**Kick-off: laser welding robot for the rental fleet**

Our customer rents welding equipment to fabricators by the month. It wants a floor-mounted, six-axis robot arm that carries a fibre laser welding head and feeds filler wire. Units are moved often, set up by strangers and bumped into fixtures. We plan 240 a year, at a middle price.

**Work**
- 20 kg on the tool flange, tool included; 1,840 mm reach to the wrist centre.
- Top speeds from the base outward: 148, 130, 165, 300, 300 and 400°/s.
- Base and forearm roll each turn at least 300°.
- Repeats within ±0.1 mm at full reach.

**Fits**
- Tool face to ISO 9409-1-50-4-M6.
- A bought 2 kW laser head. Its conduit is 30 mm thick, may not bend under 150 mm radius and may pull 50 N. Argon comes at 0.5 bar.
- 1.2 mm wire on D200 spools.
- Concrete floor, four M16 anchors on a 360 mm square, which is the customer's drilling template.
- Floor area within 500 x 700 mm, connector included.
- Separate control cabinet: 220 V, 6 kW.

**Rental life**
- Under 320 kg with its welding gear; lifted by crane without slings round the arm.
- Every axis holds when power fails, and positions survive unpowered storage.
- A fitter can restore the joint zeros on site without measuring instruments.
- Running into the end of travel at full drive torque must not break a main piece.
- Welding fume, spatter and grinding dust stay out of drives and wiring.

**Our means**
We machine, cut and fold sheet, weld, paint and assemble. Regular suppliers cover forgings, plastics, castings, extrusions, gears, springs, rubber, electronics and complete drives.

**Design reasoning**

**What full reach costs**

I start with the arm straight out and 20 kg on the flange. Reach splits into 200 mm from the base axis to the shoulder, 780 mm of lower arm, and a forearm of 847 mm whose roll axis lies 150 mm above the elbow. That gives 200 + 780 + √(847² + 150²) = 1,840 mm; with 845 mm it would fall 2 mm short. The flange is 190 mm beyond the wrist centre, so the payload loads the shoulder with 20 x 9.81 x 1.83 = 359 N m. The links add about 740 N m by my mass estimate, so J2 must hold about 1,100 N m.

Repeatability rules out ordinary planetary gearboxes. Three arcminutes of play at 1,840 mm is 1.6 mm. J1 to J3 therefore get cycloidal reducers. J4 to J6 get strain-wave units, which are short and have their own crossed-roller bearings.

**Where the motors go**

For the elbow I consider a motor down at the shoulder with a linkage. It would take 8.6 kg off the elbow, worth 8.6 x 9.81 x 0.78 = 66 N m at J2. J2 can carry that, and the linkage adds joints that wear. So the J2 and J3 motors sit on their own axes and drive the reducers directly.

J1 and J4 are different, because the wiring must pass through them. A motor on the J1 axis would push the harness outside, where 340° of turning would drag it round the fixtures. The J1 motor stands beside the axis instead. A 29-tooth pinion turns a 96-tooth wheel on a hollow reducer, 122:1 in all. The J4 motor lies beside the roll axis, with a 24:36 belt to a hollow 50:1 unit. J5's motor lies across the fork with a 48:56 belt, and J6's sits inside the wrist body.

| Axis | Needed, holding | Continuous |
|---|---|---|
| J2 | about 1,100 N m | 1,460 N m |
| J3 | 206 payload + about 150 links | 600 N m |
| J4, wrist bent square | 37 payload + about 6 | 108 N m |
| J5 | 37 payload + about 6 | 63 N m |
| J6 | 22 N m at 110 mm off axis | 22 N m |

J1 carries no weight, only inertia. About 210 kg m² brought to 148°/s in 0.5 s needs 1,080 N m, against 920 continuous and 2,450 peak. J2 needs about 1,800 N m for a similar upward start, against a 4,000 peak that the controller cuts to 2,000. Both are fine as short bursts between slow welds, but not as a continuous cycle.

At J5, 63 N m lets a full 20 kg have its centre about 100 mm in front of the flange on the J6 axis, or about 80 mm if it is also 110 mm off that axis.

**Iron below, aluminium above**

Base and turret are ductile iron: they don't load J2, and they take the tilting moment. The lower arm, elbow, neck, fork and wrist body are A356. Iron with the same walls would add some 16 kg to neck and fork alone. At 1.3 m that is 200 N m, out of the 360 that J2 has spare.

All of these are sand cast and then machined. They are hollow and carry accurate seats, and 240 a year repays a pattern but hardly a die. The process asks for draft, cored rooms with proper openings, and stock on each machined face. The lower arm is a box that tapers from 240 mm wide to about 143. Its far wall is pierced for access and closed by a long cover, and two of the three windows are small, to keep the box stiff in torsion. The neck is a round tube with 7.5 mm walls, 101 mm across at its narrowest. Even the 760 N m that I estimate at the J4 bearing gives only 16 MPa there, against about 60 in fatigue.

The harness and feeder brackets, feeder case and lid are laser-cut and folded sheet. The J4 shaft, trunnion and cable tube are turned C45. The J1 gears are hobbed and hardened 16MnCr5. Motors, reducers, bearings, belts, connectors, latch, hinge, feed unit and laser head are bought.

**Two kinds of cable**

The arm's harness rises through J1 inside a nylon guard that turns with it, so no cable rubs on steel. It crosses to the lower arm on the J2 axis, runs under the cover and ends at a junction in the elbow. Five wrist leads go on through the J4 shaft. Each joint that the harness crosses has its own free length between two fixed points. At J5 the J6 motor's leads lie in a two-turn spiral, so they bend and don't twist. Plugs on the junction are keyed by circuit.

The laser conduit stays outside, because a 30 mm bundle with a 150 mm bend radius won't pass the wrist. It is fixed only at the head, and slides through two rings on a 440 mm rail and two bushes in the feeder, so the wrist draws what it needs.

The head is tilted 26° to the flange axis. The focus then falls 292 mm in front of the flange and only 5 mm off the J6 axis, so turning J6 hardly moves the spot.

**Built for being moved and hit**

J1 to J3 have polyurethane stops on steel sleeves. The sleeve is spigoted into the casting, because J2's peak of 4,000 N m at a 112 mm lever puts 36 kN on it. Three M12 threads, one on the shoulder and two on the base, take hoist rings that lift the robot with its arm folded. Joint zeros are set with a 6 mm gauge key in paired slots, and with a 5 mm pin at J5. A lithium cell behind a small hatch keeps the encoder counts.

The turret is built up aside, complete with its J1 and J2 drives. It is lowered onto the base and screwed from below, so the base has to be on a stand. Lower arm, elbow, neck and fork follow. The fork is screwed on from inside, through plugged holes in its throat. Wrist, harness, covers and welding gear come last. The J6 drive comes out forward with its snout, and the J5 belt is under one cover. Changing the J2 reducer means taking off the lower arm.

**Check against the brief**

- Payload, 20 kg: met for holding, with its centre within the limits above. Fast starts at full reach are to be tested. I estimate 2,080 N m on the J1 bearing against 2,450 permitted, and 760 on J4's against 849.
- Reach: met, 1,840 mm.
- Speeds: missed until the motors are settled. J1's motor must run at 3,000 rpm and J6's at 5,300, against rated speeds of about 2,000 and 3,000. The other four run 25 to 55% over theirs too, so all six must be chosen by the torque they give at these speeds, from the supplier's curves.
- Turning range: met by the arm itself, 340° on both axes against 300°. Rolling the forearm that far with the laser conduit on is to be tested.
- Repeatability: to be tested. The J1 gear pair has 0.2 mm of play at the teeth, which is ±0.05 mm at full reach. Approaching a seam from one side removes it.
- Tool face and anchor pattern: met, four M6 on a 50 mm circle and four 18 mm holes on a 360 mm square.
- Laser head: the 2 kW rating is to be confirmed with its supplier, and the argon flow through the 5 mm nozzle is to be tested.
- Conduit radius: to be tested. I expect it to hold only inside controller zones, which is the main compromise. Beyond 20° above straight the wrist is barred. It stays 10° below straight unless J4 and J6 are near zero, J6 is limited to ±100° when the wrist is bent down steeply, and J4 and J6 together to half a turn each way.
- Conduit pull of 50 N: met. With both rings pulled, the rail sees about 33 MPa, where it yields at 170, and the root of the feeder bracket's tongue 33 N m / 456 mm³ = 73 MPa, of 355.
- Wire and spool: met, with a 50 mm spindle in the spool's 51 mm bore and a tip for 1.2 mm wire.
- Floor area: met by the base, 448 x 623 mm over its connector housing, but missed by the conduit. I order the plug with a side entry, to stand out no more than the 77 mm left of the 700. The conduit's spare length lies on the floor beyond that, and must hang from a stand by the laser's cabinet, where nobody trips over it. The stand's height and the way it lets the conduit out are still to be worked out. Whether it pays out from there at under 50 N, wherever the arm turns, is to be tested.
- Supply: 220 V met; 6 kW to be tested. The motors' ratings add up to 7.85 kW, so they can't all give full power together: the controller must cap their combined draw, losses included, at 6 kW.
- Mass: met by estimate. I budgeted 248 kg and the links add up to about 279, against 320.
- Lifting: met, about 1 kN on each ring, rated for 500 kg.
- Holding without power: to be tested. Every motor has a brake, but the brakes' holding torque is still to be confirmed, and J4 and J5 hold through their belts. J2's must hold 1,500 N m at the joint but slip before 2,000, because it also catches the moving arm when power fails or the stop button cuts it. The weight takes 1,100 of that. If 700 N m bring the arm to speed in 0.5 s, the other 400 stop its fall in 0.5 x 700 / 400 = 0.9 s, over some 57°. This hazard stays open: on a stop the drive must brake the arm first, and the clearance for a power cut is still to be worked out. Storage time on the cell is to be tested too.
- Zeros without instruments: met.
- End of travel: not shown on J1 to J3, missed on J4 to J6. There only the controller's limits end the travel, so an overrun can tear leads or conduit. All three need fixed stops, whose places and sections are still to be worked out. To spare the conduit, J5's upper one must sit just past 20° above straight, and J6's inside half a turn each way. J4 and J6 together can still overtwist it, and the loose beam of a broken fibre burns and blinds. So I order the fibre with a break loop in its jacket, wired to the laser's interlock, which shuts the beam off; that is to be tested. The stops of J1 to J3 are sized for peak torque, not for a hit at speed. J1 then carries 0.5 x 210 x 2.58² = 700 J, which 6 mm of polyurethane can't take under 117 kN, against 11 kN from the torque. All three need buffers with more travel, still to be sized. J2's full 4,000 N m also exceeds what the J1 bearing is permitted, so the controller holds J2 to 2,000 N m, in emergency stops too. That puts about 2,080 x 2,000 / 1,800 = 2,310 N m on the bearing, against 2,450, and likewise 844 on J4's, against 849: too close for estimated masses. J3's 1,500 N m peak would overload J4's outright, so the limits of J2 and J3 must be worked out from weighed links.
- Dust and spatter: gaskets, lip seals and O-rings are in place; to be tested.
- Price: not costed; suppliers' quotes are needed first.

**Wrist without stops, conduit underfoot**

The model that follows has no wrist stops and no conduit stand, its other stops have too little travel for a hit at speed, its motors and their torque limits aren't yet settled, and the clearance for its arm's fall in a power cut isn't worked out. All five hold up its release.

design.py (build123d, millimetres) builds the pieces and their assembly, and ends with product, the parts list, where each made piece names the folder of its shop programs. Its other words: bodies: what moves as one, the first standing still; joins: how the copies of a body hold; joints: a tree, each at 0 in the pose drawn; stops: copies that meet at the end of a range; couples: gears, screws, belts and cables; cables: drawn only; order: each copy with the way it comes from, and how far; show: about six seconds of the product at work; stands: false if it is held, hung or bolted down; mounted: what a wall, door or bench holds; yearly: how many are made in a year; spec: the ratings, loads, sizes and flows of such a product; drives: what moves each axis; tools: tool points with their payload. Part 1 of 5:

FILE: design.py
import functools
import math
from bisect import bisect
from itertools import accumulate
from typing import NamedTuple

from build123d import *


# ---------------------------------------------------------------- axes and pose
SHOULDER_X, SHOULDER_Z = -200, 480
ARM = 780  # shoulder to elbow
ROLL_UP = 150  # roll axis above the elbow axis
FOREARM = 847  # elbow to wrist centre, along the roll axis
FLANGE = 190  # wrist centre to the tool flange's face
LEAN, RISE, BEND = 30, 29, 86  # lower arm back from upright, forearm above level, wrist down from straight
J2_RANGE, OVERRUN = (-150, 90), 2  # from upright, and on to the stops

AT_ARM = Pos(SHOULDER_X, 0, SHOULDER_Z) * Rot(0, LEAN, 0)
AT_ELBOW = AT_ARM * Pos(0, 0, ARM) * Rot(0, RISE - LEAN, 0)
AT_ROLL = AT_ELBOW * Pos(0, 0, ROLL_UP)
AT_FORK = AT_ROLL * Pos(-FOREARM, 0, 0)
AT_WRIST = AT_FORK * Rot(0, -BEND, 0)

# ---------------------------------------------------------------- threads and patterns
PITCH = {3: 0.5, 4: 0.7, 5: 0.8, 6: 1.0, 8: 1.25, 10: 1.5, 12: 1.75, 16: 2.0}
CLEAR = {3: 3.4, 4: 4.5, 5: 5.5, 6: 6.6, 8: 9, 10: 11, 12: 13.5, 16: 18}
HEAD = {3: 5.5, 4: 7, 5: 8.5, 6: 10, 8: 13, 10: 16, 12: 18, 16: 24}  # ISO 4762
KEY = {3: 2.5, 4: 3, 5: 4, 6: 5, 8: 6, 10: 8, 12: 10, 16: 14}
LEAD = 0.8  # lead-in of bores and spigots
PLAY = 0.04  # a spigot in its H7 seat, on the diameter
PRESS = 0.02  # a bearing in its N7 seat, or a dowel in its hole, on the diameter
SLIDE = 0.02  # a standing outer ring in its G7 seat, on the diameter
JOURNAL = 0.01  # a k5 journal in its bearing, on the diameter
FLOAT = 0.5  # end float of a bearing that only steadies its shaft
DRAFT = 1.5
HSS_POINT, CARBIDE_POINT = 118, 140
WASHER = {4: (4.3, 9, 0.8), 5: (5.3, 10, 1), 6: (6.4, 12, 1.6), 10: (10.5, 20, 2), 12: (13, 24, 2.5)}  # ISO 7089
DOWEL = {3: (3, 8), 4: (4, 10), 5: (5, 12), 6: (6, 16), 8: (8, 20), 10: (8, 20), 12: (8, 20)}  # ISO 2338, by the screws beside it
ZERO_W, ZERO_DEPTH = 6, 4  # at a joint's zero, a gauge key drops into a slot in each of its two links
GASKET_T, GASKET = 1, 0.8  # a cover's gasket as cut, and squeezed
PLUG_D, PLUG_PITCH, PLUG_THREAD = 10, 1, 11  # grease plugs, DIN 906
PORT_D, PORT_SEAL = 6, (10, 2, 1.5)  # a reducer's grease port; bore and cord of its O-ring, and the depth of the seat
LIFT_SCREW, LIFT_THREAD = 12, 22  # for swivel hoist rings of 500 kg, which come off before work
DOWN = (Align.CENTER, Align.CENTER, Align.MAX)


def polar(r, angle):
    return r * math.cos(math.radians(angle)), r * math.sin(math.radians(angle))


class Ring(NamedTuple):
    """A bolt circle."""

    pcd: float
    count: int
    size: int
    start: float = 0
    dowel: float = 0

    @property
    def points(self):
        return [polar(self.pcd / 2, self.start + 360 * k / self.count) for k in range(self.count)]

    @property
    def pin(self):
        """The place of the dowel that clocks the joint, midway between two screws."""
        return polar(self.pcd / 2, self.dowel)


def corners(dx, dy, at=(0, 0)):
    return [(at[0] + i * dx, at[1] + j * dy) for i, j in ((1, 1), (-1, 1), (-1, -1), (1, -1))]


def facing(normal, origin):
    """The plane of a machined side. Its x is the piece's x, or on an end the piece's y."""
    return Plane(origin, (0, 1, 0) if normal[0] else (1, 0, 0), normal)


def spun(outline, plane=Plane.XY, mode=Mode.ADD, radius=0):
    """Revolves an outline of (diameter, height) about the plane's normal; radius rounds its corners off the axis."""
    face = Face(Wire.make_polygon([(d / 2, 0, z) for d, z in outline]))
    if radius:
        face = face.fillet_2d(radius, [v for v in face.vertices() if v.X > 0])
    return revolve(plane * face, Axis(plane.origin, plane.z_dir), mode=mode)


def bored(plane, *steps, at=(0, 0), over=4):
    """Cuts a stepped bore of (diameter, depth) below the plane, each step with its lead-in."""
    outline, top = [(0, over), (steps[0][0] + 2 * LEAD, over)], 0
    for d, depth in steps:
        outline += [(d + 2 * LEAD, -top), (d, -top - LEAD), (d, -depth)]
        top = depth
    outline[1] = (outline[1][0], over) if over else outline[1]
    spun(list(dict.fromkeys(outline + [(0, -top)])), Plane(plane.location * Pos(*at)), Mode.SUBTRACT)


def drilled(plane, points, d, depth):
    with Locations(*[plane.location * Pos(*point) for point in points]):
        Cylinder(d / 2, depth, align=DOWN, mode=Mode.SUBTRACT)


def tap_drill(size):
    return round((size - PITCH[size]) * 20 + 0.01) / 20


def tapped(plane, points, size, depth):
    """Blind threads, drilled three pitches deeper."""
    drilled(plane, points, size, depth)
    drilled(plane, points, tap_drill(size), depth + 3 * PITCH[size])


def reamed(plane, points, d, depth):
    """Blind holes, drilled 1 deeper."""
    drilled(plane, points, d, depth)
    drilled(plane, points, round(d - 0.2, 1), depth + 1)


def pointed(plane, d, depth, point, at=(0, 0)):
    """A hole that ends in its drill's point."""
    spun([(0, 0), (d, 0), (d, -depth), (0, -depth - d / 2 / math.tan(math.radians(point / 2)))], Plane(plane.location * Pos(*at)), Mode.SUBTRACT)


def gallery(plane, depth, size=PLUG_D, pitch=PLUG_PITCH):
    """A grease way, with the thread of its plug in its mouth."""
    drilled(plane, [(0, 0)], size, PLUG_THREAD)
    pointed(plane, size - pitch, depth, HSS_POINT)


def dowel_hole(plane, ring, tight=0):
    d, length = DOWEL[ring.size]
    reamed(plane, [ring.pin], d - tight, length / 2 + 1)


def rounded_polygon(points):
    """A face through (x, y) or (x, y, corner radius)."""
    area = sum(a[0] * b[1] - b[0] * a[1] for a, b in zip(points, [*points[1:], points[0]]))
    return with_radii(Face(Wire.make_polygon([p[:2] for p in points[::1 if area > 0 else -1]])), points)


def with_radii(face, points):
    for x, y, r in (p for p in points if len(p) > 2 and p[2]):
        face = face.fillet_2d(r, [face.vertices().sort_by_distance((x, y, 0))[0]])
    return face


def drafted(face, plane, up, down=0, edge=0, draft=DRAFT):
    """A pattern's block: the face, in the parting plane, tapers both ways; edge rounds its two ends (one radius, or one for each)."""
    halves = []
    for way, length, radius in zip((1, -1), (up, down), edge if isinstance(edge, tuple) else (edge, edge)):
        if length:
            half = Solid.extrude_taper(face, (0, 0, length), draft)
            half = half.fillet(radius, half.faces().sort_by(Axis.Z)[-1].edges()) if radius else half
            halves.append(half if way > 0 else half.mirror(Plane.XY))
    return plane * (halves[0].fuse(halves[1]) if len(halves) > 1 else halves[0])


def post(at, z0, z1, d0, d1):
    """A drafted round boss, d0 across at z0 and d1 at z1."""
    return Solid.make_cone(d0 / 2, d1 / 2, z1 - z0, Plane((*at, z0)))


def slab(face, z0, z1, plane=Plane.XY):
    return plane * Solid.extrude(Pos(0, 0, z0) * face, (0, 0, z1 - z0))


def disc(d, at=(0, 0)):
    return Face(Wire.make_circle(d / 2, Plane((*at, 0))))


def panel(w, h, r, at=(0, 0)):
    return rounded_polygon([(x, y, r) for x, y in corners(w / 2, h / 2, at)])


def key_face(key):
    with BuildSketch(mode=Mode.PRIVATE) as outline:
        SlotOverall(key[2], key[0])
    return outline.face()


def slot(at, length, width, angle=0):
    return Pos(*at) * Rot(0, 0, angle) * key_face((width, 0, length))


def zero_slot(r0, r1, angle):
    return slot(polar((r0 + r1) / 2, angle), r1 - r0, ZERO_W, angle)


def sunk(plane, face, depth=ZERO_DEPTH):
    add(slab(face, -depth, 1, plane), mode=Mode.SUBTRACT)


# ---------------------------------------------------------------- flowing bodies
def section(x, y0, y1, z0, z1, n, mid, slope, side):
    """The outline across X at x: y0 to y1 wide at height mid, z0 to z1 high. n: 2 an ellipse, 3 full, 6 nearly square; (above, below) if they differ. Both halves lean in from mid by slope, the draft."""
    y, half, edges = (y0 + y1) / 2, (y1 - y0) / 2, []
    for high, power in zip((z1 - mid, z0 - mid), n if isinstance(n, tuple) else (n, n)):
        if abs(high) < 1e-6:
            edges.append(Edge.make_line((x, y1, mid), (x, y0, mid)))
            continue
        lean = min(slope * abs(high), 0.6 * half)
        turns = [k * math.pi / 400 for k in range(401)]
        rise = [abs(math.sin(t)) ** (2 / power) if 0 < k < 400 else 0 for k, t in enumerate(turns)]
        fine = [Vector(x, y + (half - lean * r) * math.copysign(abs(math.cos(t)) ** (2 / power), math.cos(t)), mid + high * r) for t, r in zip(turns, rise)]
        run = [0, *accumulate((b - a).length for a, b in zip(fine, fine[1:]))]
        spots = [(bisect(run, s := run[-1] * k / 12) - 1, s) for k in range(1, 12)]
        points = [fine[0], *(fine[i] + (fine[i + 1] - fine[i]) * ((s - run[i]) / (run[i + 1] - run[i])) for i, s in spots), fine[-1]]
        ways = [Vector(0, -lean, way * high).normalized() * (run[-1] / 12) for way in (1, -1)]
        edges.append(Edge.make_spline(points, ways, parameters=list(range(13)), scale=False))
    return Wire([edges[side < 0], Edge.make_line((x, y0, mid), (x, y1, mid))] if side else edges)


def rounded(s, depth, how):
    """Rows that close the end s over depth: a "dome", a barrel about "y" or "z" (which narrows at its tip, for draft), or "flat" with an edge of that radius."""
    x, y0, y1, z0, z1, n, mid = s
    y, out = (y0 + y1) / 2, []
    for f in (0.12, 0.2, 0.3, 0.4, 0.5, 0.6, 0.7, 0.8, 0.87, 0.93, 0.97, 0.99, 1):
        fy, fz = {"dome": (f, f), "y": (1, f), "z": (f, 1 - (1 - f) ** 4 * 1.3), "flat": (1, 1)}[how]
        edge = abs(depth) * (1 - f) * (how == "flat")
        out.append((x + depth * (1 - math.sqrt(1 - f * f)), y + (y0 - y) * fy + edge, y + (y1 - y) * fy - edge, mid + (z0 - mid) * fz + edge, mid + (z1 - mid) * fz - edge, n, mid))
    return out


def even(rows):
    """Rows at even steps, on curves that pass through the given ones and never overshoot them: a loft through uneven sections bulges."""
    flat = [(*r[:5], *(r[5] if isinstance(r[5], tuple) else (r[5], r[5])), r[6]) for r in rows]
    steps = [math.hypot(b[0] - a[0], max(abs(v - u) for u, v in zip(a[1:5], b[1:5]))) for a, b in zip(flat, flat[1:])]
    rates = [[(v - u) / h for u, v in zip(a, b)] for a, b, h in zip(flat, flat[1:], steps)]
    slopes = [rates[0], *([2 * p * q / (p + q) if p * q > 0 else 0 for p, q in zip(a, b)] for a, b in zip(rates, rates[1:])), rates[-1]]
    out, count = [], min(max(round(sum(steps) / 15), 20), 40)
    for i in range(count):
        s, k = i * sum(steps) / (count - 1), 0
        while k < len(steps) - 1 and s > steps[k]:
            s, k = s - steps[k], k + 1
        t, h = s / steps[k], steps[k]
        r = [(1 + 2 * t) * (1 - t) ** 2 * a + t * (1 - t) ** 2 * h * p + t * t * (3 - 2 * t) * b + t * t * (t - 1) * h * q for a, b, p, q in zip(flat[k], flat[k + 1], slopes[k], slopes[k + 1])]
        out.append((*r[:5], (r[5], r[6]), r[7]))
    return out


def laid(rows, wall, start, end, past):
    rows = [(*r[:5], r[5] if len(r) > 5 else 2.5, r[6] if len(r) > 6 else (r[3] + r[4]) / 2) for r in rows]
    if wall:
        slope = lambda k, i: (rows[min(k + 1, len(rows) - 1)][i] - rows[max(k - 1, 0)][i]) / (rows[min(k + 1, len(rows) - 1)][0] - rows[max(k - 1, 0)][0])
        rows = [(r[0], *(r[i] + wall * math.hypot(1, slope(k, i)) * (1 if i % 2 else -1) for i in range(1, 5)), *r[5:]) for k, r in enumerate(rows)]
    for way, how in ((1, start), (-1, end)):
        first, rest = (rows[0], rows[1:]) if way > 0 else (rows[-1], rows[-2::-1])
        first = (first[0] + way * (wall if how else -past * bool(wall)), *first[1:])
        rows = ((rounded(first, way * max(how[0] - wall, 1), how[1]) if how else [first]) + rest)[::way]
    return even(rows)


def body(rows, wall=0.0, start=None, end=None, side=0, past=1.0, draft=1.5, at=Plane.XY):
    """A smooth solid along X through rows (x, y0, y1, z0, z1, n, mid); n and mid may be left off; mid = z0 (a flat bottom) is for solid bodies with square or dome ends only.
    start, end: (depth, "dome", "y", "z" or "flat") closes that end inside the first or last x, round or with an edge radius, and the next row lies further in than depth; None cuts it square and leaves it open.
    With wall: the room inside, which runs past an open end. side: 1 or -1 gives only what lies above or below mid; a room then reaches 1 past it, so that a half shell is the one less the other. at: where X, Y and Z lie."""
    rows = [(*r[:6], r[6] - side * bool(wall)) for r in laid(rows, wall, start, end, past)]
    near = [(rows[max(k - 1, 0)], rows[min(k + 1, len(rows) - 1)]) for k in range(len(rows))]
    steep = [min(math.hypot(1, max(abs(b[1] - a[1]), abs(b[2] - a[2])) / (b[0] - a[0])), 4) for a, b in near]
    return Solid.make_loft([at * section(*r, math.tan(math.radians(draft)) * s, side) for r, s in zip(rows, steep)])


# ---------------------------------------------------------------- bought drives: the sizes that the castings take
class Servo(NamedTuple):
    """Flanged AC servo motor with brake and absolute encoder. Its flange lies on z = 0, the shaft points up, the leads leave toward +x."""

    frame: float
    length: float
    pilot: float
    bolts: Ring
    flange: float
    shaft: float
    shaft_l: float
    key: tuple  # DIN 6885 A: width, height, length, depth in the shaft


class Cycloid(NamedTuple):
    """Cycloidal reducer. The case flange seats on z = 0, its pilot points down, the output face looks up."""

    flange: float
    flange_t: float
    pilot: float
    pilot_l: float
    bolts: Ring
    output: float
    output_z: float
    spigot: float
    output_bolts: Ring
    port_angle: float

    @property
    def port(self):
        """Where the spent grease leaves the output, midway between two screws."""
        return polar(self.output_bolts.pcd / 2, self.port_angle)


class Wave(NamedTuple):
    """Hollow strain wave unit with a crossed roller bearing."""

    flange: float
    flange_t: float
    body: float
    depth: float
    bolts: Ring
    output: float
    output_z: float
    output_bolts: Ring
    bore: float
    shaft: float
    input: float
    input_z: float
    input_bolts: Ring


class Stop(NamedTuple):
    """End stop: a steel sleeve in a polyurethane ring. Its spigot stands in a seat, and it runs up round the head of its screw."""

    screw: int
    sleeve: float
    sleeve_l: float
    d: float
    height: float
    spigot: float
    seat: float


# 130, 80 and 60 frame servo flanges
M1 = Servo(130, 168, 110, Ring(145, 4, 8, 45), 12, 22, 55, (6, 6, 36, 3.5))
M2 = M1._replace(length=222)
M3 = M1._replace(length=180)
M4 = Servo(80, 140, 70, Ring(90, 4, 5, 45), 8, 19, 35, (6, 6, 22, 3.5))
M5 = Servo(60, 126, 50, Ring(70, 4, 4, 45), 7, 14, 30, (5, 5, 18, 3))
M6 = Servo(60, 98, 50, Ring(70, 4, 4, 45), 7, 11, 30, (4, 4, 16, 2.5))
R1 = Cycloid(250, 20, 200, 33, Ring(226, 14, 10, 180 / 14), 176, 37, 100, Ring(142, 9, 12, 20), -120)
R2 = Cycloid(238, 22, 204, 40, Ring(221, 12, 10, 15), 180, 54, 100, Ring(140, 12, 12, 15), 180)
R3 = Cycloid(183, 18, 150, 24, Ring(167, 12, 8, 15), 132, 52, 70, Ring(102, 10, 10, 18), -72)
R4 = Wave(170, 12, 140, 20, Ring(158, 12, 6, dowel=15), 116, 52, Ring(68, 12, 6, 15), 46, 54, 64, -27, Ring(55, 6, 4))
R5 = Wave(115, 9, 90, 27.5, Ring(102, 12, 4, 15), 76, 21, Ring(57, 12, 4, 15), 29, 35, 42, -33.5, Ring(35.5, 6, 3))
R6 = Wave(84, 7, 64, 28.5, Ring(74, 12, 3, 15), 54, 20, Ring(40, 8, 3, 22.5), 19, 24, 32, -35.5, Ring(25.5, 6, 3, 30))
SPIGOT_H = 5
PILOT_SEAL = (117, 1.9)  # seat of the O-ring round a 130 frame motor's pilot
MOTOR_WEB, MOTOR_THREAD = 26, 15  # the motors' threads stay blind, out of the grease
J1_STOP, J2_STOP, J3_STOP = Stop(16, 32, 8, 44, 24, 10, 32), Stop(16, 46, 16, 64, 34, 12, 34), Stop(12, 24, 8, 34, 20, 8, 24)
RATIO_1, RATIO_2, RATIO_3, RATIO_4, RATIO_5, RATIO_6 = 36.75, 125, 105, 50, 80, 80
BELT_4 = (5, 15, 24, 36, 73)  # pitch, width, teeth of the motor's pulley, of the driven one and of the belt
BELT_5 = (3, 9, 48, 56, 162)


def belt_span(belt):
    """The distance between the pulleys at which the belt is tight."""
    pitch, _, n1, n2, teeth = belt
    free = pitch * (teeth - (n1 + n2) / 2)
    return (free + math.sqrt(free ** 2 - 2 * (pitch * (n2 - n1) / math.pi) ** 2)) / 4


def shifted(points, at):
    return [(at[0] + x, at[1] + y) for x, y in points]


def flipped(points):
    """The same places, seen from the other side."""
    return [(x, -y) for x, y in points]


# ---------------------------------------------------------------- base
FOOT, FOOT_T, FOOT_R, FOOT_BULGE = 424, 24, 32, 448
ANCHORS, ANCHOR_L = corners(180, 180), 60  # the studs go 125 into the concrete, and are drawn from the floor up
FOOT_DOWELS, DOWEL_D = corners(137, 194), 8
DRUM, DRUM_H = 400, 170
BASE_WALL = 9
BOX_END, BOX_W, BOX_H, BOX_BLEND = 365, 240, 150, 10
BOX_WINDOW = (176, 86, 14, (0, 76))
PLATE_SCREWS = [(y, z) for y in (-100, 0, 100) for z in (21, 131)]
DECK_Z, DECK_T, DECK_BOSS = 135, 22, 184  # seat of the J1 reducer
WELL_Z, DECK_WEB, DECK_FILLET = DECK_Z - 4, 14, 5  # the web round the seat feeds its junction with the drum as the iron freezes
PASSAGE_Z = 110  # roof of the cables' way from the box into the drum
BASE_STOP, STOP_BOSS, STOP_SEAT, STOP_Z = (222, 0), 21, 48, 159
J1_ZERO, ZERO_PAD = 200, (202, 64, 128)  # the pad round the zero slot: radius, width, lower edge
BASE_LIFTS, LIFT_BOSS = [(300, -80), (300, 80)], 34  # with a third ring on the turret's barrel these carry the robot, its lower arm 60 back and its forearm upright
DRAIN_Z, DRAIN_R, DRAIN_PLUG = 120, 197, (12, 1.5)  # the gallery of J1's spent grease runs in a rib under the deck
ANCHOR_SEAT, SCREW_SEAT, SPOT = 32, 21, 1.5
BASE_TOP = facing((0, 0, 1), (0, 0, DRUM_H))
BASE_SOLE = facing((0, 0, -1), (0, 0, 0))
BASE_REAR = facing((1, 0, 0), (BOX_END, 0, 0))
BASE_SLOT = zero_slot(178, 210, J1_ZERO)
BASE_DRAIN = Plane((*polar(DRAIN_R, -R1.port_angle), DRAIN_Z), (0, 0, 1), (*polar(1, -R1.port_angle), 0))
DRAIN_L = DRAIN_R - R1.output_bolts.pcd / 2 - 1


def base_drum():
    return spun([(0, 0), (DRUM, 0), (DRUM - 9, DRUM_H), (0, DRUM_H)], mode=Mode.PRIVATE)


def base_box():
    """The rear box, blended into the drum."""
    with BuildPart(mode=Mode.PRIVATE) as box:
        add(base_drum())
        add(drafted(panel(BOX_END, BOX_W, 16, (BOX_END / 2 + 30, 0)), Plane.XY, BOX_H, edge=9, draft=2))
        fillet(box.edges(Select.NEW), BOX_BLEND)
    return box.part


@functools.cache
def base_skin():
    """With the stock on its rear and deck."""
    with BuildPart() as skin:
        with BuildSketch() as foot:
            RectangleRounded(FOOT, FOOT, FOOT_R)
            Circle(FOOT_BULGE / 2)
            fillet([v for v in foot.vertices() if abs(math.hypot(v.X, v.Y) - FOOT_BULGE / 2) < 0.1], 120)
        add(drafted(foot.face(), Plane.XY, FOOT_T, edge=4, draft=3))
        add(base_drum())
        fillet([e for e in skin.edges().filter_by(GeomType.CIRCLE) if abs(e.center().Z - FOOT_T) < 0.1 and abs(e.radius - DRUM / 2) < 2], 8)
        add(base_box())
        add(drafted(panel(64, 56, 14, (BASE_STOP[0] - 2, 0)), Plane.XY.offset(BOX_H - 8), STOP_Z - BOX_H + 10, edge=1.5, draft=3))
        r, width, low = ZERO_PAD
        add(drafted(Rot(0, 0, J1_ZERO) * panel(24, width, 4, (r - 12, 0)), Plane.XY.offset(low), DRUM_H - low))
        split(bisect_by=Plane((BOX_END + 5.5, 0, 0), z_dir=(1, 0, 0.02)), keep=Keep.BOTTOM)
        well = DRUM - 2 * BASE_WALL - 12
        spun([(0, DRUM_H + 20), (well + 2, DRUM_H + 20), (well - 2, WELL_Z), (DECK_BOSS + 10, WELL_Z), (DECK_BOSS + 8, DECK_Z + 4), (0, DECK_Z + 4)], mode=Mode.SUBTRACT, radius=3)
    return skin.part


def base_rooms():
    roof, inside, wide = WELL_Z - DECK_WEB, DRUM - 2 * BASE_WALL, BOX_W - 2 * BASE_WALL
    drum = spun([(0, -40), (inside + 2, -40), (inside - 6, roof), (DECK_BOSS + 30, roof), (DECK_BOSS, DECK_Z - DECK_T - 2), (0, DECK_Z - DECK_T - 2)], mode=Mode.PRIVATE, radius=DECK_FILLET)
    passage = drafted(rounded_polygon([(x, y, 14) for x in (130, BOX_END - 14) for y in (wide / 2, -wide / 2)[::1 if x < 200 else -1]]), Plane.XY.offset(-40), PASSAGE_Z + 40, edge=6, draft=2)
    box = drafted(rounded_polygon([(x, y, 14) for x in (DRUM / 2, BOX_END - 18) for y in (wide / 2 - 4, 4 - wide / 2)[::1 if x < 300 else -1]]), Plane.XY.offset(40), BOX_H - BASE_WALL - 40, edge=6, draft=2)
    rib = drafted(Rot(0, 0, -R1.port_angle) * panel(150, 24, 6, (135, 0)), Plane.XY.offset(roof + 4), 0, roof + 15 - DRAIN_Z, edge=4, draft=3)
    bosses = [post(BASE_STOP, BOX_H - STOP_BOSS, BOX_H, 38, 48), *(post(at, BOX_H - LIFT_BOSS, BOX_H, 26, 32) for at in BASE_LIFTS)]
    return [drum.cut(rib), passage, box.cut(*bosses), slab(panel(*BOX_WINDOW), -30, 10, BASE_REAR)]


def make_base():
    with BuildPart() as base:
        add(base_skin())
        for room in base_rooms():
            add(room, mode=Mode.SUBTRACT)
        split(bisect_by=BASE_REAR, keep=Keep.BOTTOM)
        drilled(BASE_TOP, [(0, 0)], DECK_BOSS + 16, DRUM_H - DECK_Z)
        bored(BASE_TOP.offset(DECK_Z - DRUM_H), (R1.spigot, 30))
        drilled(BASE_TOP, R1.output_bolts.points, CLEAR[12], 80)
        drilled(BASE_SOLE, flipped(R1.output_bolts.points), SCREW_SEAT, DECK_Z - DECK_T)
        drilled(Plane.XY.offset(FOOT_T), ANCHORS, CLEAR[16], FOOT_T)
        drilled(Plane.XY.offset(FOOT_T + 3), ANCHORS, ANCHOR_SEAT, 3 + SPOT)
        drilled(Plane.XY.offset(FOOT_T), FOOT_DOWELS, DOWEL_D, FOOT_T)
        tapped(BASE_REAR, PLATE_SCREWS, 5, 9)
        drilled(Plane.XY.offset(STOP_Z + 3), [BASE_STOP], STOP_SEAT, 3)
        bored(Plane.XY.offset(STOP_Z), (J1_STOP.seat, J1_STOP.spigot), at=BASE_STOP)
        drilled(Plane.XY.offset(BOX_H), [BASE_STOP], J1_STOP.screw, STOP_BOSS + 1)
        dowel_hole(Plane.XY.offset(DECK_Z), R1.output_bolts)
        sunk(BASE_TOP, BASE_SLOT)
        tapped(Plane.XY.offset(BOX_H), BASE_LIFTS, LIFT_SCREW, LIFT_THREAD)
        pointed(Plane.XY.offset(DECK_Z), PORT_D, DECK_Z - DRAIN_Z, CARBIDE_POINT, *flipped([R1.port]))
        gallery(BASE_DRAIN, DRAIN_L, *DRAIN_PLUG)
    return base.part


# ---------------------------------------------------------------- turret
def struck_by(pad, angle):
    """The place of the J2 stop that this pad of the lower arm meets, with the arm at this angle from upright."""
    centre = Vector(pad[0], pad[1] + math.copysign(J2_STOP.d / 2, pad[1])).rotate(Axis.Z, angle)
    return centre.Y, centre.X


TURRET_Z, TURRET_D, TURRET_TOP = DRUM_H + 2, 391, 264
BARREL_D, CHEEK_Y, CHEEK_T, CHEEK_BLEND, BARREL_END = 268, -160, 22, 30, 47
RECESS_D, M2_Y, R2_Y = 206, -110, -4  # seats of the J2 motor and reducer
MODULE, WHEEL_TEETH, PINION_TEETH = 2, 96, 29
M1_ANGLE, M1_Z = -10, 272
M1_AT = polar(MODULE * (WHEEL_TEETH + PINION_TEETH) / 2, M1_ANGLE)
GEAR_ROOF, PINION_FLOOR, WHEEL_BEARING = 238, 202, (70, 90, 10)  # 6814
TUBE_D, TUBE_SEAL, SEAL_Z = 60, (80, 8), 260
SPOOL_PAD_X, SPOOL_PAD_Y, SPOOL_PAD_Z = 38, -198, 206
SPOOL_PAD = (94, 54, 10, (SPOOL_PAD_X, SPOOL_PAD_Z + 8))  # high enough to give the vise a flat
SPOOL_SCREWS = [(SPOOL_PAD_X + dx, SPOOL_PAD_Z) for dx in (-28, 28)]
HARNESS_PAD, HARNESS_SCREWS = (60, 118, 256), [(35, 118), (85, 118)]
STRIKERS = [(112, 101), (140, -105)]  # pads on the lower arm's rear and front flank: along it, and toward the rear
SHOULDER_STOPS = [struck_by(STRIKERS[0], J2_RANGE[1] + OVERRUN), struck_by(STRIKERS[1], J2_RANGE[0] - OVERRUN)]
RIB_T, RIB_BOSS, RIB_SEAT = 20, (56, 36), 68  # the rib under the barrel, with a boss and a spot face for each stop
GUARD_SCREWS, GUARD_SEAT = [(0, -52), (0, 52)], 24
J1_PLUGS, J2_PLUGS, J1_PLUG_Z = [(-20, -72), (-20, 72)], [(-86, 0), (86, 0)], 260  # grease in, and a vent
MOTOR_SEAT, SEAT_STOCK = panel(140, 140, 11), 4
BARREL_FACE, M1_PAD, HARNESS_FACE = panel(320, 330, 11, (0, 3)), panel(152, 152, 11), panel(104, 40, 10, HARNESS_PAD[:2])
SHOULDER = (SHOULDER_X, SHOULDER_Z)
TURRET_PARTING = Plane.XZ
TURRET_SOLE = facing((0, 0, -1), (0, 0, TURRET_Z))
TURRET_DECK = facing((0, 0, 1), (0, 0, M1_Z))
TURRET_NEAR = facing((0, -1, 0), (SHOULDER_X, M2_Y, SHOULDER_Z))
TURRET_FAR = facing((0, 1, 0), (SHOULDER_X, BARREL_END, SHOULDER_Z))
BARREL_LIFT, LIFT_SEAT = facing((0, 0, 1), (SHOULDER_X, -20, SHOULDER_Z + BARREL_D / 2 + 4)), 32
CHEEK_LIFT = facing((0, 1, 0), (10, CHEEK_Y + LIFT_BOSS, 420))
J2_ZERO = -18  # from the line of the upright arm
SOLE_SLOT, BARREL_SLOT = zero_slot(178, 204, -J1_ZERO), zero_slot(114, 140, -90 + J2_ZERO)


def turret_disc():
    with BuildSketch(Plane.XZ, mode=Mode.PRIVATE) as half:
        with BuildLine():
            Polyline((0, TURRET_TOP), (0, TURRET_Z), (TURRET_D / 2, TURRET_Z), (TURRET_D / 2, 212), (166, 250))
            TangentArc((0, TURRET_TOP), (166, 250), tangent=(1, 0))
        make_face()
        fillet([v for v in half.vertices() if v.X > 100 and v.Y > 200], 20)
    return revolve(half.sketch, Axis.Z, mode=Mode.PRIVATE)


def round_the_barrel(*points):
    """An outline that leaves the shoulder barrel on tangents, toward the first and the last point."""
    r, centre = BARREL_D / 2, Vector(SHOULDER)
    ends = []
    for point, way in ((points[0], -1), (points[-1], 1)):
        reach = Vector(point[:2]) - centre
        ends.append(centre + Vector(polar(r, math.degrees(math.atan2(reach.Y, reach.X) + way * math.acos(r / reach.length)))))
    run = Wire.make_polygon([ends[0], *(p[:2] for p in points), ends[1]], close=False)
    return with_radii(Face(Wire([*run.edges(), Edge.make_three_point_arc(ends[1], centre + Vector(polar(r, 150)), ends[0])])), points)


def turret_pads():
    """The J1 motor's pad, and the pad of the harness bracket."""
    x, y = M1_AT
    return [drafted(panel(140, 84, 14, (x, M1_Z - 36)), TURRET_PARTING, 70 - y, 70 + y, edge=8),
            drafted(panel(90, 44, 12, (HARNESS_PAD[0], HARNESS_PAD[2] - 14)), TURRET_PARTING, 0, HARNESS_PAD[1] + 16, edge=6)]


def turret_bay():
    """The room behind the cheek and under the barrel."""
    outline = rounded_polygon([(-160, 243, 10), (130, 243, 20), (130, 470, 20), (-110, 650, 20), (-200, 500, 20), (-272, 378, 10)])
    bay = drafted(outline, TURRET_PARTING, -CHEEK_Y - CHEEK_T, BARREL_END - RIB_T, edge=4)
    keep = spun([(0, 200), (340, 200), (590, 372), (700, 700), (0, 700)], mode=Mode.PRIVATE)
    return bay & keep


def turret_barrel():
    return spun([(0, -BARREL_END - 5), (BARREL_D - 6, -BARREL_END - 5), (BARREL_D - 3, 0), (BARREL_D - 10, 150), (0, 150)], Plane(TURRET_PARTING.location * Pos(*SHOULDER)), Mode.PRIVATE)


@functools.cache
def turret_cheek():
    with BuildPart() as cheek:
        add(drafted(round_the_barrel((-140, 196, 10), (90, 196, 10), (84, 398, 40)), TURRET_PARTING, -CHEEK_Y, edge=7, draft=1.2))
        add(drafted(round_the_barrel((-140, 196, 10), (-58, 196, 10)), TURRET_PARTING, 0, BARREL_END + 4, draft=1.2))
        spun([(0, 190), (TURRET_D - 12, 190), (TURRET_D - 6, 214), (500, 268), (820, 470), (820, 700), (0, 700)], mode=Mode.INTERSECT)
    return cheek.part


@functools.cache
def turret_blend():
    """The cove in which the cheek's face runs out into the disc."""
    with BuildPart(mode=Mode.PRIVATE) as blend:
        add(turret_disc())
        extrude(TURRET_PARTING * panel(500, 200, 0, (0, 300)), -CHEEK_Y)
        fillet([e for e in blend.edges(Select.NEW) if abs(e.center().Y - CHEEK_Y) < 0.1], CHEEK_BLEND)
        extrude(Plane.XZ.offset(-CHEEK_Y - 4) * panel(174, 80, 0, (-11, 248)), 2 * CHEEK_BLEND, mode=Mode.INTERSECT)
    return Pos(0, 0.1, -0.1) * blend.part


def turret_lugs():
    """The stop lug in front, and the pad of the spool arm."""
    stop = drafted(rounded_polygon([(-226, TURRET_Z + 2, 5), (-186, TURRET_Z + 2, 5), (-172, 240, 5), (-214, 300, 5), (-224, 300, 4)]), TURRET_PARTING, 12, 12, edge=3)
    return [stop, drafted(panel(*SPOOL_PAD), TURRET_PARTING.offset(150), -SPOOL_PAD_Y + 3 - 150, edge=2, draft=1.2)]


def turret_bosses():
    """Behind the rib for the J2 stops, and on the cheek and the barrel for the hoist rings."""
    (d, length), top = RIB_BOSS, BARREL_LIFT.origin.Z + 2.5
    stops = [TURRET_FAR * post(at, -length, 2 - RIB_T, d - 6, d) for at in flipped(SHOULDER_STOPS)]
    return [*stops, CHEEK_LIFT * post((0, 0), CHEEK_T - LIFT_BOSS - 2, 0, LIFT_SEAT + 8, LIFT_SEAT + 2),
            drafted(panel(LIFT_SEAT + 8, 20, 9, (SHOULDER_X, top - 10)), TURRET_PARTING, 42, 10, edge=7)]


def turret_rooms():
    """The cored rooms: under the disc, the gear case, and through the barrel."""
    skirt = TURRET_D - 20
    under = spun([(254, 150), (skirt, 150), (skirt, 208), (322, 240), (224, 246), (224, 210), (254, 200)], mode=Mode.PRIVATE, radius=5)
    for boss in (post(M1_AT, PINION_FLOOR - 9, 260, 104, 134), slab(panel(84, 44, 8, (SPOOL_PAD_X, -196)), 192, 250), slab(panel(76, 28, 8, HARNESS_PAD[:2]), 236, 260)):
        under = under.cut(boss)
    gears = spun([(0, 150), (R1.pilot - 8, 150), (R1.pilot - 8, 204), (R1.pilot + 4, 212), (R1.pilot + 4, GEAR_ROOF), (0, GEAR_ROOF)], mode=Mode.PRIVATE, radius=3)
    far, wide = -BARREL_END, BARREL_D - 30
    barrel = spun([(0, far - 40), (R2.flange - 10, far - 40), (R2.flange - 6, -R2_Y - 4), (R2.pilot - 8, -R2_Y - 4), (R2.pilot - 8, 28), (wide, 36), (wide, -M2_Y - MOTOR_WEB), (M2.pilot - 10, -M2_Y - MOTOR_WEB),
                   (M2.pilot - 10, SEAT_STOCK - M2_Y), (RECESS_D, SEAT_STOCK - M2_Y), (wide, 6 - M2_Y), (wide, -CHEEK_Y - 18), (RECESS_D, -CHEEK_Y - 12), (RECESS_D + 2, -CHEEK_Y), (RECESS_D - 2, 40 - CHEEK_Y), (0, 40 - CHEEK_Y)],
                  Plane(TURRET_PARTING.location * Pos(*SHOULDER)), Mode.PRIVATE)
    notch = slab(panel(46, 26, 8, (SHOULDER_X + 8, CHEEK_Y + 32)), SHOULDER_Z - 145, SHOULDER_Z - 100)  # way of the J2 motor's leads
    return [under, gears, post(M1_AT, PINION_FLOOR, M1_Z + 10, 82, 88), barrel, notch]


@functools.cache
def turret_skin():
    with BuildPart() as skin:
        add(turret_cheek())
        add(turret_bay().cut(turret_barrel()), mode=Mode.SUBTRACT)
        for part in (turret_disc(), turret_blend(), *turret_pads(), *turret_lugs(), *turret_bosses()):
            add(part)
    return skin.part


def make_turret():
    with BuildPart() as turret:
        add(turret_skin())
        for room in turret_rooms():
            add(room, mode=Mode.SUBTRACT)
        # J1: reducer seat from below, motor seat and tube seal from above
        roof = TURRET_SOLE.offset(TURRET_Z - GEAR_ROOF)
        bored(TURRET_SOLE, (R1.pilot, 40))
        bored(roof, (WHEEL_BEARING[1] + SLIDE, WHEEL_BEARING[2] + FLOAT))
        drilled(roof, [(0, 0)], WHEEL_BEARING[1] - 6, WHEEL_BEARING[2] + 1)
        tapped(TURRET_SOLE, R1.bolts.points, 10, 18)
        dowel_hole(TURRET_SOLE, R1.bolts)
        sunk(TURRET_SOLE, SOLE_SLOT)
        extrude(TURRET_DECK * Pos(*M1_AT) * M1_PAD, 12, mode=Mode.SUBTRACT)
        bored(TURRET_DECK, PILOT_SEAL, (M1.pilot, 8), at=M1_AT)
        tapped(TURRET_DECK, shifted(M1.bolts.points, M1_AT), 8, 16)
        drilled(TURRET_DECK, [(0, 0)], TUBE_SEAL[0] + 10, M1_Z - SEAL_Z)
        bored(TURRET_DECK.offset(SEAL_Z - M1_Z), TUBE_SEAL)
        drilled(TURRET_DECK, [(0, 0)], TUBE_D + 4, M1_Z - GEAR_ROOF)
        drilled(TURRET_DECK, GUARD_SCREWS, GUARD_SEAT, M1_Z - SEAL_Z)
        tapped(Plane.XY.offset(SEAL_Z), GUARD_SCREWS, 5, 10)
        drilled(TURRET_DECK, J1_PLUGS, PLUG_D, M1_Z - GEAR_ROOF + 1)
        extrude(Plane.XY.offset(HARNESS_PAD[2]) * HARNESS_FACE, 12, mode=Mode.SUBTRACT)
        tapped(Plane.XY.offset(HARNESS_PAD[2]), HARNESS_SCREWS, 6, 12)
        # J2: reducer seat from the far side, motor seat in the recess
        extrude(TURRET_FAR * BARREL_FACE, 8, mode=Mode.SUBTRACT)
        bored(TURRET_FAR, (R2.flange + 4, BARREL_END - R2_Y), (R2.pilot, BARREL_END - R2_Y + 36))
        tapped(TURRET_FAR.offset(R2_Y - BARREL_END), R2.bolts.points, 10, 18)
        dowel_hole(TURRET_FAR.offset(R2_Y - BARREL_END), R2.bolts)
        sunk(TURRET_FAR, BARREL_SLOT)
        for at in flipped(SHOULDER_STOPS):
            drilled(TURRET_FAR.offset(6), [at], RIB_SEAT, 6)
            bored(TURRET_FAR, (J2_STOP.seat, J2_STOP.spigot + FLOAT), at=at)
            drilled(TURRET_FAR, [at], J2_STOP.screw, RIB_BOSS[1])
        extrude(TURRET_NEAR * MOTOR_SEAT, SEAT_STOCK + 1, mode=Mode.SUBTRACT)
        bored(TURRET_NEAR, PILOT_SEAL, (M2.pilot, MOTOR_WEB + 4))
        tapped(TURRET_NEAR, M2.bolts.points, 8, MOTOR_THREAD)
        drilled(TURRET_NEAR.offset(SEAT_STOCK), J2_PLUGS, PLUG_D, SEAT_STOCK + MOTOR_WEB + 2)
        extrude(Plane.XZ.offset(-SPOOL_PAD_Y) * panel(120, 80, 5, SPOOL_PAD[3]), 8, mode=Mode.SUBTRACT)
        tapped(Plane.XZ.offset(-SPOOL_PAD_Y), SPOOL_SCREWS, 8, 14)
        # hoist rings
        split(bisect_by=BARREL_LIFT, keep=Keep.BOTTOM)
        for plane in (BARREL_LIFT, CHEEK_LIFT):
            tapped(plane, [(0, 0)], LIFT_SCREW, LIFT_THREAD)
    return turret.part


# ---------------------------------------------------------------- lower arm: x along it, y toward the rear, z away from the motors
ARM_PLACE = AT_ARM * Plane((0, 0, 0), (0, 0, 1), (0, 1, 0)).location
ARM_MID, ARM_BACK = 100, 165
HUB_Z, TOP_HUB_Z = R2_Y + R2.output_z, 62  # faces on the J2 and J3 outputs
HUB_WEB, TOP_HUB_WEB, WASHER_SEAT = 20, 18, {12: 25, 10: 22}
ARM_ROWS = [(-120, -120, 120, 55, 186, 5, ARM_MID), (12, -119, 119, 55, 186, 5, ARM_MID), (150, -104, 92, 56, 186, 4.5, ARM_MID), (355, -94, 76, 57, 186, 4.5, ARM_MID),
            (520, -83, 66, 59, 186, 4.5, ARM_MID), (670, -75, 68, 64, 182, 4.5, ARM_MID), (772, -83, 83, 66, 130, 5, ARM_MID), (864, -84, 84, 66, 126, 5, ARM_MID)]
ARM_ROOM_ROWS = [(-108, -108, 108, 73, 155, 5, 108), (12, -107, 107, 73, 155, 5, 108), (150, -92, 80, 70, 155, 5, 108), (355, -83, 65, 70, 155, 5, 108), (520, -72, 55, 72, 155, 5, 108), (690, -63, 57, 76, 153, 5, 108)]
ARM_WINDOWS = [disc(170), panel(108, 48, 23, (246, -7)), disc(48, (580, -7))]  # the last two are small, so that the box stays stiff in torsion
FLUTE = [(140, -50, 14), (650, -26, 12), (650, 28, 12), (140, 22, 14)]
COVER_ROWS = [(-106, -106, 106, 102, 222, 4.5, 162), (12, -105, 105, 102, 222, 4.5, 162), (150, -92, 80, 102, 222, 4.5, 162), (355, -81, 63, 102, 222, 4.5, 162), (520, -71, 55, 102, 222, 4.5, 162), (676, -63, 56, 102, 222, 4.5, 162)]
COVER_SCREWS = [(-66, -66), (-66, 66), (150, -78), (150, 66), (410, -64), (410, 47), (655, -51), (655, 44)]
COVER_WALL, COVER_SEAT = 4.5, 10
GLAND_THREAD, GLAND_PITCH, GLAND_SEAT = 32, 1.5, 42  # M32 conduit fittings
COVER_OUTLET = (-4, 189)
ELBOW_STOP, J3_STOP_THREAD = (ARM - 126, -20), 27
ARM_STOP = facing((0, 0, -1), (*ELBOW_STOP, 59))
ARM_FAR = facing((0, 0, 1), (0, 0, ARM_BACK))
TRUNK_CLAMP_AT, TRUNK_CLAMP, CLAMP_HOLES = (332, -7), (30, 50, 36), [(0, -16.5), (0, 16.5)]  # DIN 3015-1, size 3
ARM_EARTH, ARM_WALL = (385, 24), ARM_BACK - ARM_ROOM_ROWS[0][4]
STRIKER_L, STRIKER_Z = 44, 56
# The spent grease of J2 leaves at the arm's tail, and that of J3 in the recess of its screws
J2_DRAIN, J3_DRAIN = facing((-1, 0, 0), (-121, 0, 64)), facing((0, 0, 1), (*shifted([R3.port], (ARM, 0))[0], TOP_HUB_Z + TOP_HUB_WEB))
J2_DRAIN_L, J3_DRAIN_SEAT = R2.port[0] - J2_DRAIN.origin.X + PORT_D / 2, WASHER_SEAT[10]
J3_ZERO = 13  # from the line of the arm, with the forearm square to it
TOOLING_HOLES, HUB_POCKET = [(-13, 0), (13, 0)], (46, 12)  # screws in a pocket of each hub hold the casting for machining


class Hub(NamedTuple):
    """An end of the lower arm, with the pad of its zero slot: radius, diameter and angle."""

    x: float
    z: float
    d: float
    web: float
    unit: Cycloid
    pad: tuple

    @property
    def face(self):
        return facing((0, 0, -1), (self.x, 0, self.z))

    @property
    def pad_at(self):
        return polar(self.pad[0], self.pad[2])

    @property
    def slot(self):
        r, d, angle = self.pad
        return zero_slot(r - d / 2 + 4, r + d / 2 + 8, angle)


HUBS = [Hub(0, HUB_Z, 190, HUB_WEB, R2, (128, 34, -J2_ZERO)), Hub(ARM, TOP_HUB_Z, 138, TOP_HUB_WEB, R3, (102, 26, 180 + J3_ZERO))]


@functools.cache
def arm_skin():
    with BuildPart() as skin:
        add(body(ARM_ROWS, start=(120, "z"), end=(84, "z")))
        add(drafted(rounded_polygon(FLUTE), Plane.XY.offset(46), 18, edge=3, draft=12), mode=Mode.SUBTRACT)
        for hub in HUBS:
            spun([(0, 3), (hub.d, 3), (hub.d + 4, hub.z - 90), (0, hub.z - 90)], hub.face)
            spun([(0, 3), (hub.pad[1], 3), (hub.pad[1] + 4, -14), (0, -14)], Plane(hub.face.location * Pos(*hub.pad_at)))
            spun([(0, 4), (HUB_POCKET[0] + 4, 4), (HUB_POCKET[0], -HUB_POCKET[1]), (0, -HUB_POCKET[1])], hub.face, Mode.SUBTRACT, 2)
        spun([(0, 56), (36, 56), (40, 84), (0, 84)], Plane((*ELBOW_STOP, 0)))
        for x, y in STRIKERS:
            add(drafted(panel(STRIKER_L, 24, 5, (x, y - math.copysign(11.5, y))), Plane.XY.offset(ARM_MID), 12, ARM_MID - STRIKER_Z, edge=3))
        add(drafted(panel(34, 26, 6, (J2_DRAIN.origin.X + 16.5, 0)), Plane.XY.offset(ARM_MID), 12, ARM_MID - HUB_Z - 3, edge=3))
    return skin.part


@functools.cache
def arm_rooms():
    """The hollow with its three windows, and the recess of the J3 screws."""
    hollow = body(ARM_ROOM_ROWS, start=(108, "z"), end=(16, "flat"))
    hollow = hollow.cut(*[post(p, 145, 180, 20, 24) for p in COVER_SCREWS], post(ELBOW_STOP, 60, 106, 42, 26))
    windows = [drafted(window, Plane.XY.offset(140), 60) for window in ARM_WINDOWS]
    floor = TOP_HUB_Z + TOP_HUB_WEB + 3
    return [hollow, *windows, spun([(0, floor), (132, floor), (136, ARM_MID), (133, 165), (0, 165)], Plane((ARM, 0, 0)), Mode.PRIVATE, 4)]


def make_lower_arm():
    with BuildPart() as arm:
        add(arm_skin())
        split(bisect_by=ARM_FAR, keep=Keep.BOTTOM)
        for room in arm_rooms():
            add(room, mode=Mode.SUBTRACT)
        for hub in HUBS:
            face, holes = hub.face, hub.unit.output_bolts
            drilled(face.offset(6), [(0, 0)], hub.unit.output + 40, 6)
            drilled(face.offset(6), [hub.pad_at], hub.pad[1] + 6, 6)
            bored(face, (hub.unit.spigot, SPIGOT_H + 2))
            drilled(face, holes.points, CLEAR[holes.size], hub.web + 1)
            drilled(face, TOOLING_HOLES, CLEAR[6], hub.web + 8)
            drilled(face.offset(-hub.web), holes.points, WASHER_SEAT[holes.size], 12)
            drilled(face, [holes.pin], DOWEL[holes.size][0], DOWEL[holes.size][1] / 2 + 2)
            sunk(face, hub.slot)
        drilled(ARM_STOP.offset(5), [(0, 0)], J3_STOP.d + 8, 5)
        bored(ARM_STOP, (J3_STOP.seat, J3_STOP.spigot))
        tapped(ARM_STOP.offset(-J3_STOP.spigot), [(0, 0)], J3_STOP.screw, J3_STOP_THREAD)
        tapped(ARM_FAR, COVER_SCREWS, 5, 11)
        drilled(ARM_FAR, shifted(CLAMP_HOLES, TRUNK_CLAMP_AT), 6, ARM_WALL + 3)
        drilled(ARM_FAR, [ARM_EARTH], 5, ARM_WALL + 3)
        drilled(HUBS[0].face, flipped([R2.port]), PORT_D, J2_DRAIN.origin.Z - HUB_Z)
        gallery(J2_DRAIN, J2_DRAIN_L)
        drilled(J3_DRAIN.offset(12), [(0, 0)], J3_DRAIN_SEAT, 12)
        gallery(J3_DRAIN, TOP_HUB_WEB)
    return arm.part


@functools.cache
def harness_cover_skin():
    return body(COVER_ROWS, start=(106, "z"), end=(10, "flat"), side=1)

@functools.cache
def harness_cover_room():
    room = body(COVER_ROWS, COVER_WALL, start=(106, "z"), end=(10, "flat"), side=1)
    bosses = [post(p, 150, 226, 21, 25) for p in COVER_SCREWS]
    return room.cut(*bosses, post((0, 0), 209, 229, 48, 56), drafted(panel(40, 60, 6, (COVER_ROWS[-1][0] + 7, COVER_OUTLET[0])), Plane.XY.offset(230), 0, 80, draft=2))


COVER_TOP = facing((0, 0, 1), (0, 0, COVER_ROWS[0][4] - 2))
COVER_END = facing((1, 0, 0), (COVER_ROWS[-1][0] - 2, *COVER_OUTLET))


def make_harness_cover():
    with BuildPart() as cover:
        add(harness_cover_skin())
        add(harness_cover_room(), mode=Mode.SUBTRACT)
        split(bisect_by=ARM_FAR, keep=Keep.TOP)
        drilled(ARM_FAR.offset(70), COVER_SCREWS, CLEAR[5], 70)
        drilled(ARM_FAR.offset(70), COVER_SCREWS, HEAD[5] + 1.5, 70 - COVER_SEAT)
        split(bisect_by=COVER_END, keep=Keep.BOTTOM)
        drilled(COVER_TOP.offset(4), [(0, 0)], GLAND_SEAT, 4)
        for plane in (COVER_TOP, COVER_END):
            drilled(plane, [(0, 0)], GLAND_THREAD, 18)
    return cover.part


# ---------------------------------------------------------------- elbow housing: origin on the roll axis above the elbow axis
DRUM3_D, DRUM3_END, M3_Y = 204, 58, -95
R3_Y = TOP_HUB_Z - R3.output_z
ROLL_SEAT_X, ROLL_D, ROLL_RELIEF, ROLL_THREAD = -76, 181, 16, 14.5
CASE_FRONT, CASE_FLOOR, CASE_RIM, CASE_END = 133, 147, 195, 225
CASE = [(-170, -62, 24), (0, -67, 0), (88, -64, 60), (88, 108, 70), (0, 111, 0), (-170, 106, 24)]
CASE_SCREWS = [(-159, -51), (-40, -60), (64, -44), (63, 84), (-40, 104), (-159, 95)]
CASE_WALL = 12
M4_ANGLE = 168.5
M4_AT = polar(belt_span(BELT_4), M4_ANGLE)
M4_WINDOW, M4_SCREWS = panel(87, 84, 8, M4_AT), corners(26, 55, M4_AT)
ROLL_BEARING, ROLL_SEAT_DEPTH = (35, 47, 7), 8.5  # 6807, clear of its seat's floor: the reducer locates the shaft
GROMMETS, GROMMET_D, GROMMET_SQUEEZE = [(-50, -37), (-46, 78)], 22, 1.8
JUNCTION_SCREWS, CASE_EARTH, LINER_POSTS = [(59, 68), (52, -13)], (44, -32), [(-17, -39), (17, -39)]
TRUNK_INLET = facing((0, 1, 0), (169, CASE[2][0] - SPOT, 17))
J3_PLUGS = [(0, -82), (0, 82)]  # grease in, and a vent
ELBOW_LUGS = (6, 167)
J4_ZERO, J4_PAD = 150, panel(22, 20, 5, (ROLL_SEAT_X + 12, -46))
DRUM_SLOT, FRONT_SLOT = zero_slot(86, 110, 90 - J3_ZERO), zero_slot(86, 108, J4_ZERO)
HUMP_Z, SADDLE_Y, SADDLE_Z = 136, -98, 82
SADDLE_AT = (62, SADDLE_Z)
HUMP_SCREWS, SADDLE_SCREWS = [(-12, -30), (-12, 30)], [(38, SADDLE_Z), (86, SADDLE_Z)]
HUMP_HALF, HUMP_HOLE = 52, (-37, 104)  # a thread for a cable tie's base
ELBOW_AT = (0, -ROLL_UP)
ELBOW_PARTING = Plane.XZ
ELBOW_FRONT = facing((-1, 0, 0), (ROLL_SEAT_X, 0, 0))
ELBOW_REAR = facing((1, 0, 0), (CASE_RIM, 0, 0))
ELBOW_NEAR = facing((0, -1, 0), (0, M3_Y, -ROLL_UP))
ELBOW_FAR = facing((0, 1, 0), (0, DRUM3_END, -ROLL_UP))
ELBOW_TOP = facing((0, 0, 1), (0, 0, HUMP_Z))
HUMP_SIDE = facing((0, -1, 0), (0, -HUMP_HALF, 0))
SADDLE_FACE = facing((0, -1, 0), (0, SADDLE_Y, 0))
ELBOW_AXIS = Plane(ELBOW_PARTING.location * Pos(*ELBOW_AT))


def case_outline(inset=0):
    return rounded_polygon([(y - math.copysign(inset, y) * bool(y), z - math.copysign(inset, z), *([r - inset] if r else [])) for y, z, r in CASE])


@functools.cache
def elbow_skin():
    """With the stock on its four ends."""
    with BuildPart() as skin:
        extrude(Plane.YZ.offset(CASE_FRONT - 6) * case_outline(), CASE_RIM - CASE_FRONT + 16)
        wedge = [(CASE_FRONT + 1, -200), (CASE_FRONT - 4, 0), (CASE_FRONT + 1, 200), (CASE_RIM + 3, 200), (CASE_RIM + 8, 0), (CASE_RIM + 3, -200)]
        extrude(rounded_polygon(wedge), 150, both=True, mode=Mode.INTERSECT)
        spun([(0, ROLL_SEAT_X - 5), (ROLL_D, ROLL_SEAT_X - 3), (ROLL_D + 1, -48), (128, 6), (96, 36), (96, CASE_FRONT + 8), (0, CASE_FRONT + 8)], Plane.YZ)
        spun([(0, -DRUM3_END - 3), (DRUM3_D, -DRUM3_END - 3), (DRUM3_D + 3, 0), (DRUM3_D - 1, 70), (DRUM3_D - 20, 3 - M3_Y), (0, 3 - M3_Y)], ELBOW_AXIS)
        add(drafted(rounded_polygon([(-72, 20, 6), (8, 20, 6), (6, HUMP_Z + 5, 8), (-30, HUMP_Z + 5, 8), (-75, 92, 10)]), ELBOW_PARTING, HUMP_HALF, HUMP_HALF, edge=4))
        add(drafted(panel(132, 64, 8, (64, SADDLE_Z - 24)), ELBOW_PARTING, 8, 8, edge=3))
        add(drafted(panel(78, 24, 8, SADDLE_AT), ELBOW_PARTING, 3 - SADDLE_Y, 8, edge=2))
        add(drafted(rounded_polygon([(-60, -100, 8), (80, -140, 8), (150, -58, 8), (150, -20, 8), (-60, -20, 8)]), ELBOW_PARTING, 22, 22, edge=5))
        add(drafted(J4_PAD, ELBOW_PARTING, 90, edge=2))
        for angle in ELBOW_LUGS:
            add(drafted(Pos(*ELBOW_AT) * Rot(0, 0, angle) * panel(44, 18, 6, (106, 0)), ELBOW_PARTING, 10, 52, edge=3))
    return skin.part


def elbow_rooms():
    """The roll bore with the hump and the belt case, and the elbow's gear room."""
    roll = spun([(0, ROLL_SEAT_X - 40), (R4.body - 8, ROLL_SEAT_X - 40), (R4.body - 8, ROLL_SEAT_X + R4.depth + 1), (74, -6), (72, CASE_FRONT - 6), (36, CASE_FRONT - 4), (36, CASE_FLOOR + 5), (0, CASE_FLOOR + 5)], Plane.YZ, Mode.PRIVATE)
    case = extrude(Plane.YZ.offset(CASE_FLOOR + 3) * case_outline(CASE_WALL), CASE_RIM - CASE_FLOOR + 40, mode=Mode.PRIVATE)
    far = -DRUM3_END
    gears = spun([(0, far - 40), (R3.flange - 9, far - 40), (R3.flange - 5, -R3_Y - 3), (R3.pilot - 8, -R3_Y - 3), (R3.pilot - 8, 22), (180, 27), (180, 60), (176, -M3_Y - MOTOR_WEB), (M3.pilot - 8, -M3_Y - MOTOR_WEB),
                  (M3.pilot - 11, 35 - M3_Y), (0, 35 - M3_Y)], ELBOW_AXIS, Mode.PRIVATE)
    hump = drafted(rounded_polygon([(-40, 24, 5), (-2, 24, 5), (-3, HUMP_Z - 20, 6), (-34, HUMP_Z - 20, 6), (-55, 95, 5), (-55, 76, 4), (-40, 66, 0)]), ELBOW_PARTING, 42, 42, edge=3)
    return [roll, hump, case, gears]


def make_elbow_housing():
    with BuildPart() as elbow:
        add(elbow_skin())
        for room in elbow_rooms():
            add(room, mode=Mode.SUBTRACT)
        split(bisect_by=ELBOW_REAR, keep=Keep.BOTTOM)
        split(bisect_by=ELBOW_TOP, keep=Keep.BOTTOM)
        # J3
        drilled(ELBOW_FAR.offset(30), [(0, 0)], DRUM3_D + 6, 30)
        bored(ELBOW_FAR, (R3.flange + 3, DRUM3_END - R3_Y), (R3.pilot, DRUM3_END - R3_Y + 36))
        tapped(ELBOW_FAR.offset(R3_Y - DRUM3_END), R3.bolts.points, 8, 25)
        dowel_hole(ELBOW_FAR.offset(R3_Y - DRUM3_END), R3.bolts)
        sunk(ELBOW_FAR, DRUM_SLOT)
        extrude(ELBOW_NEAR * MOTOR_SEAT, 5, mode=Mode.SUBTRACT)
        bored(ELBOW_NEAR, PILOT_SEAL, (M3.pilot, MOTOR_WEB + 3))
        tapped(ELBOW_NEAR, M3.bolts.points, 8, MOTOR_THREAD)
        drilled(ELBOW_NEAR.offset(3), J3_PLUGS, PLUG_D, MOTOR_WEB + 7)
        # J4
        drilled(ELBOW_FRONT.offset(ROLL_RELIEF), [(0, 0)], ROLL_D + 3, ROLL_RELIEF)
        bored(ELBOW_FRONT, (R4.body, R4.depth + 1))
        tapped(ELBOW_FRONT, R4.bolts.points, R4.bolts.size, ROLL_THREAD)
        dowel_hole(ELBOW_FRONT, R4.bolts)
        sunk(ELBOW_FRONT, FRONT_SLOT)
        floor = ELBOW_REAR.offset(CASE_FLOOR - CASE_RIM)
        extrude(floor * case_outline(CASE_WALL + 1.5), 5, mode=Mode.SUBTRACT)
        bored(floor, (ROLL_BEARING[1] + SLIDE, ROLL_SEAT_DEPTH), over=1)
        drilled(floor, [(0, 0)], ROLL_BEARING[1] - 4, 24)
        extrude(floor * M4_WINDOW, -20, mode=Mode.SUBTRACT)
        drilled(floor, [*M4_SCREWS, *JUNCTION_SCREWS, CASE_EARTH], 5, 20)
        drilled(floor, GROMMETS, GROMMET_D, 20)
        tapped(floor, LINER_POSTS, 5, 15)
        drilled(TRUNK_INLET.offset(3), [(0, 0)], GLAND_SEAT, 3)
        drilled(TRUNK_INLET, [(0, 0)], GLAND_THREAD, CASE_WALL)
        tapped(ELBOW_REAR, CASE_SCREWS, 5, 11)
        # feeder bracket
        extrude(SADDLE_FACE * panel(90, 36, 0, SADDLE_AT), 5, mode=Mode.SUBTRACT)
        tapped(SADDLE_FACE, SADDLE_SCREWS, 6, 15)
        tapped(ELBOW_TOP, HUMP_SCREWS, 6, 14)
        tapped(HUMP_SIDE, [HUMP_HOLE], 4, 6)
    return elbow.part


def dish(outline, height, edge, slope=None):
    """A cover's block on z = 0; slope (x, z, angle) bevels its tail."""
    block = Solid.extrude_taper(outline, (0, 0, height), 3)
    if slope:
        x, z, angle = slope
        block = block.split(Plane((x, 0, z), z_dir=(math.sin(math.radians(angle)), 0, math.cos(math.radians(angle)))), Keep.BOTTOM)
        block = block.fillet(90, [e for e in block.faces().sort_by(Axis.Z)[-1].edges() if abs(e.center().X - x) < 1 and abs(e.center().Y) < 1])
    crown = [e for f in block.faces() if f.normal_at().Z > 0.5 for e in f.edges()]
    return block.fillet(edge, [e for e in crown if sum(e.is_same(other) for other in crown) == 1])


CAST_STOCK = 2.5
CASE_COVER_SEAT, SCALLOP = 8, 10


def outward(outline, point):
    way = outline.outer_wire().closest_points(Vector(point))[0] - Vector(point)
    return math.degrees(math.atan2(way.Y, way.X))
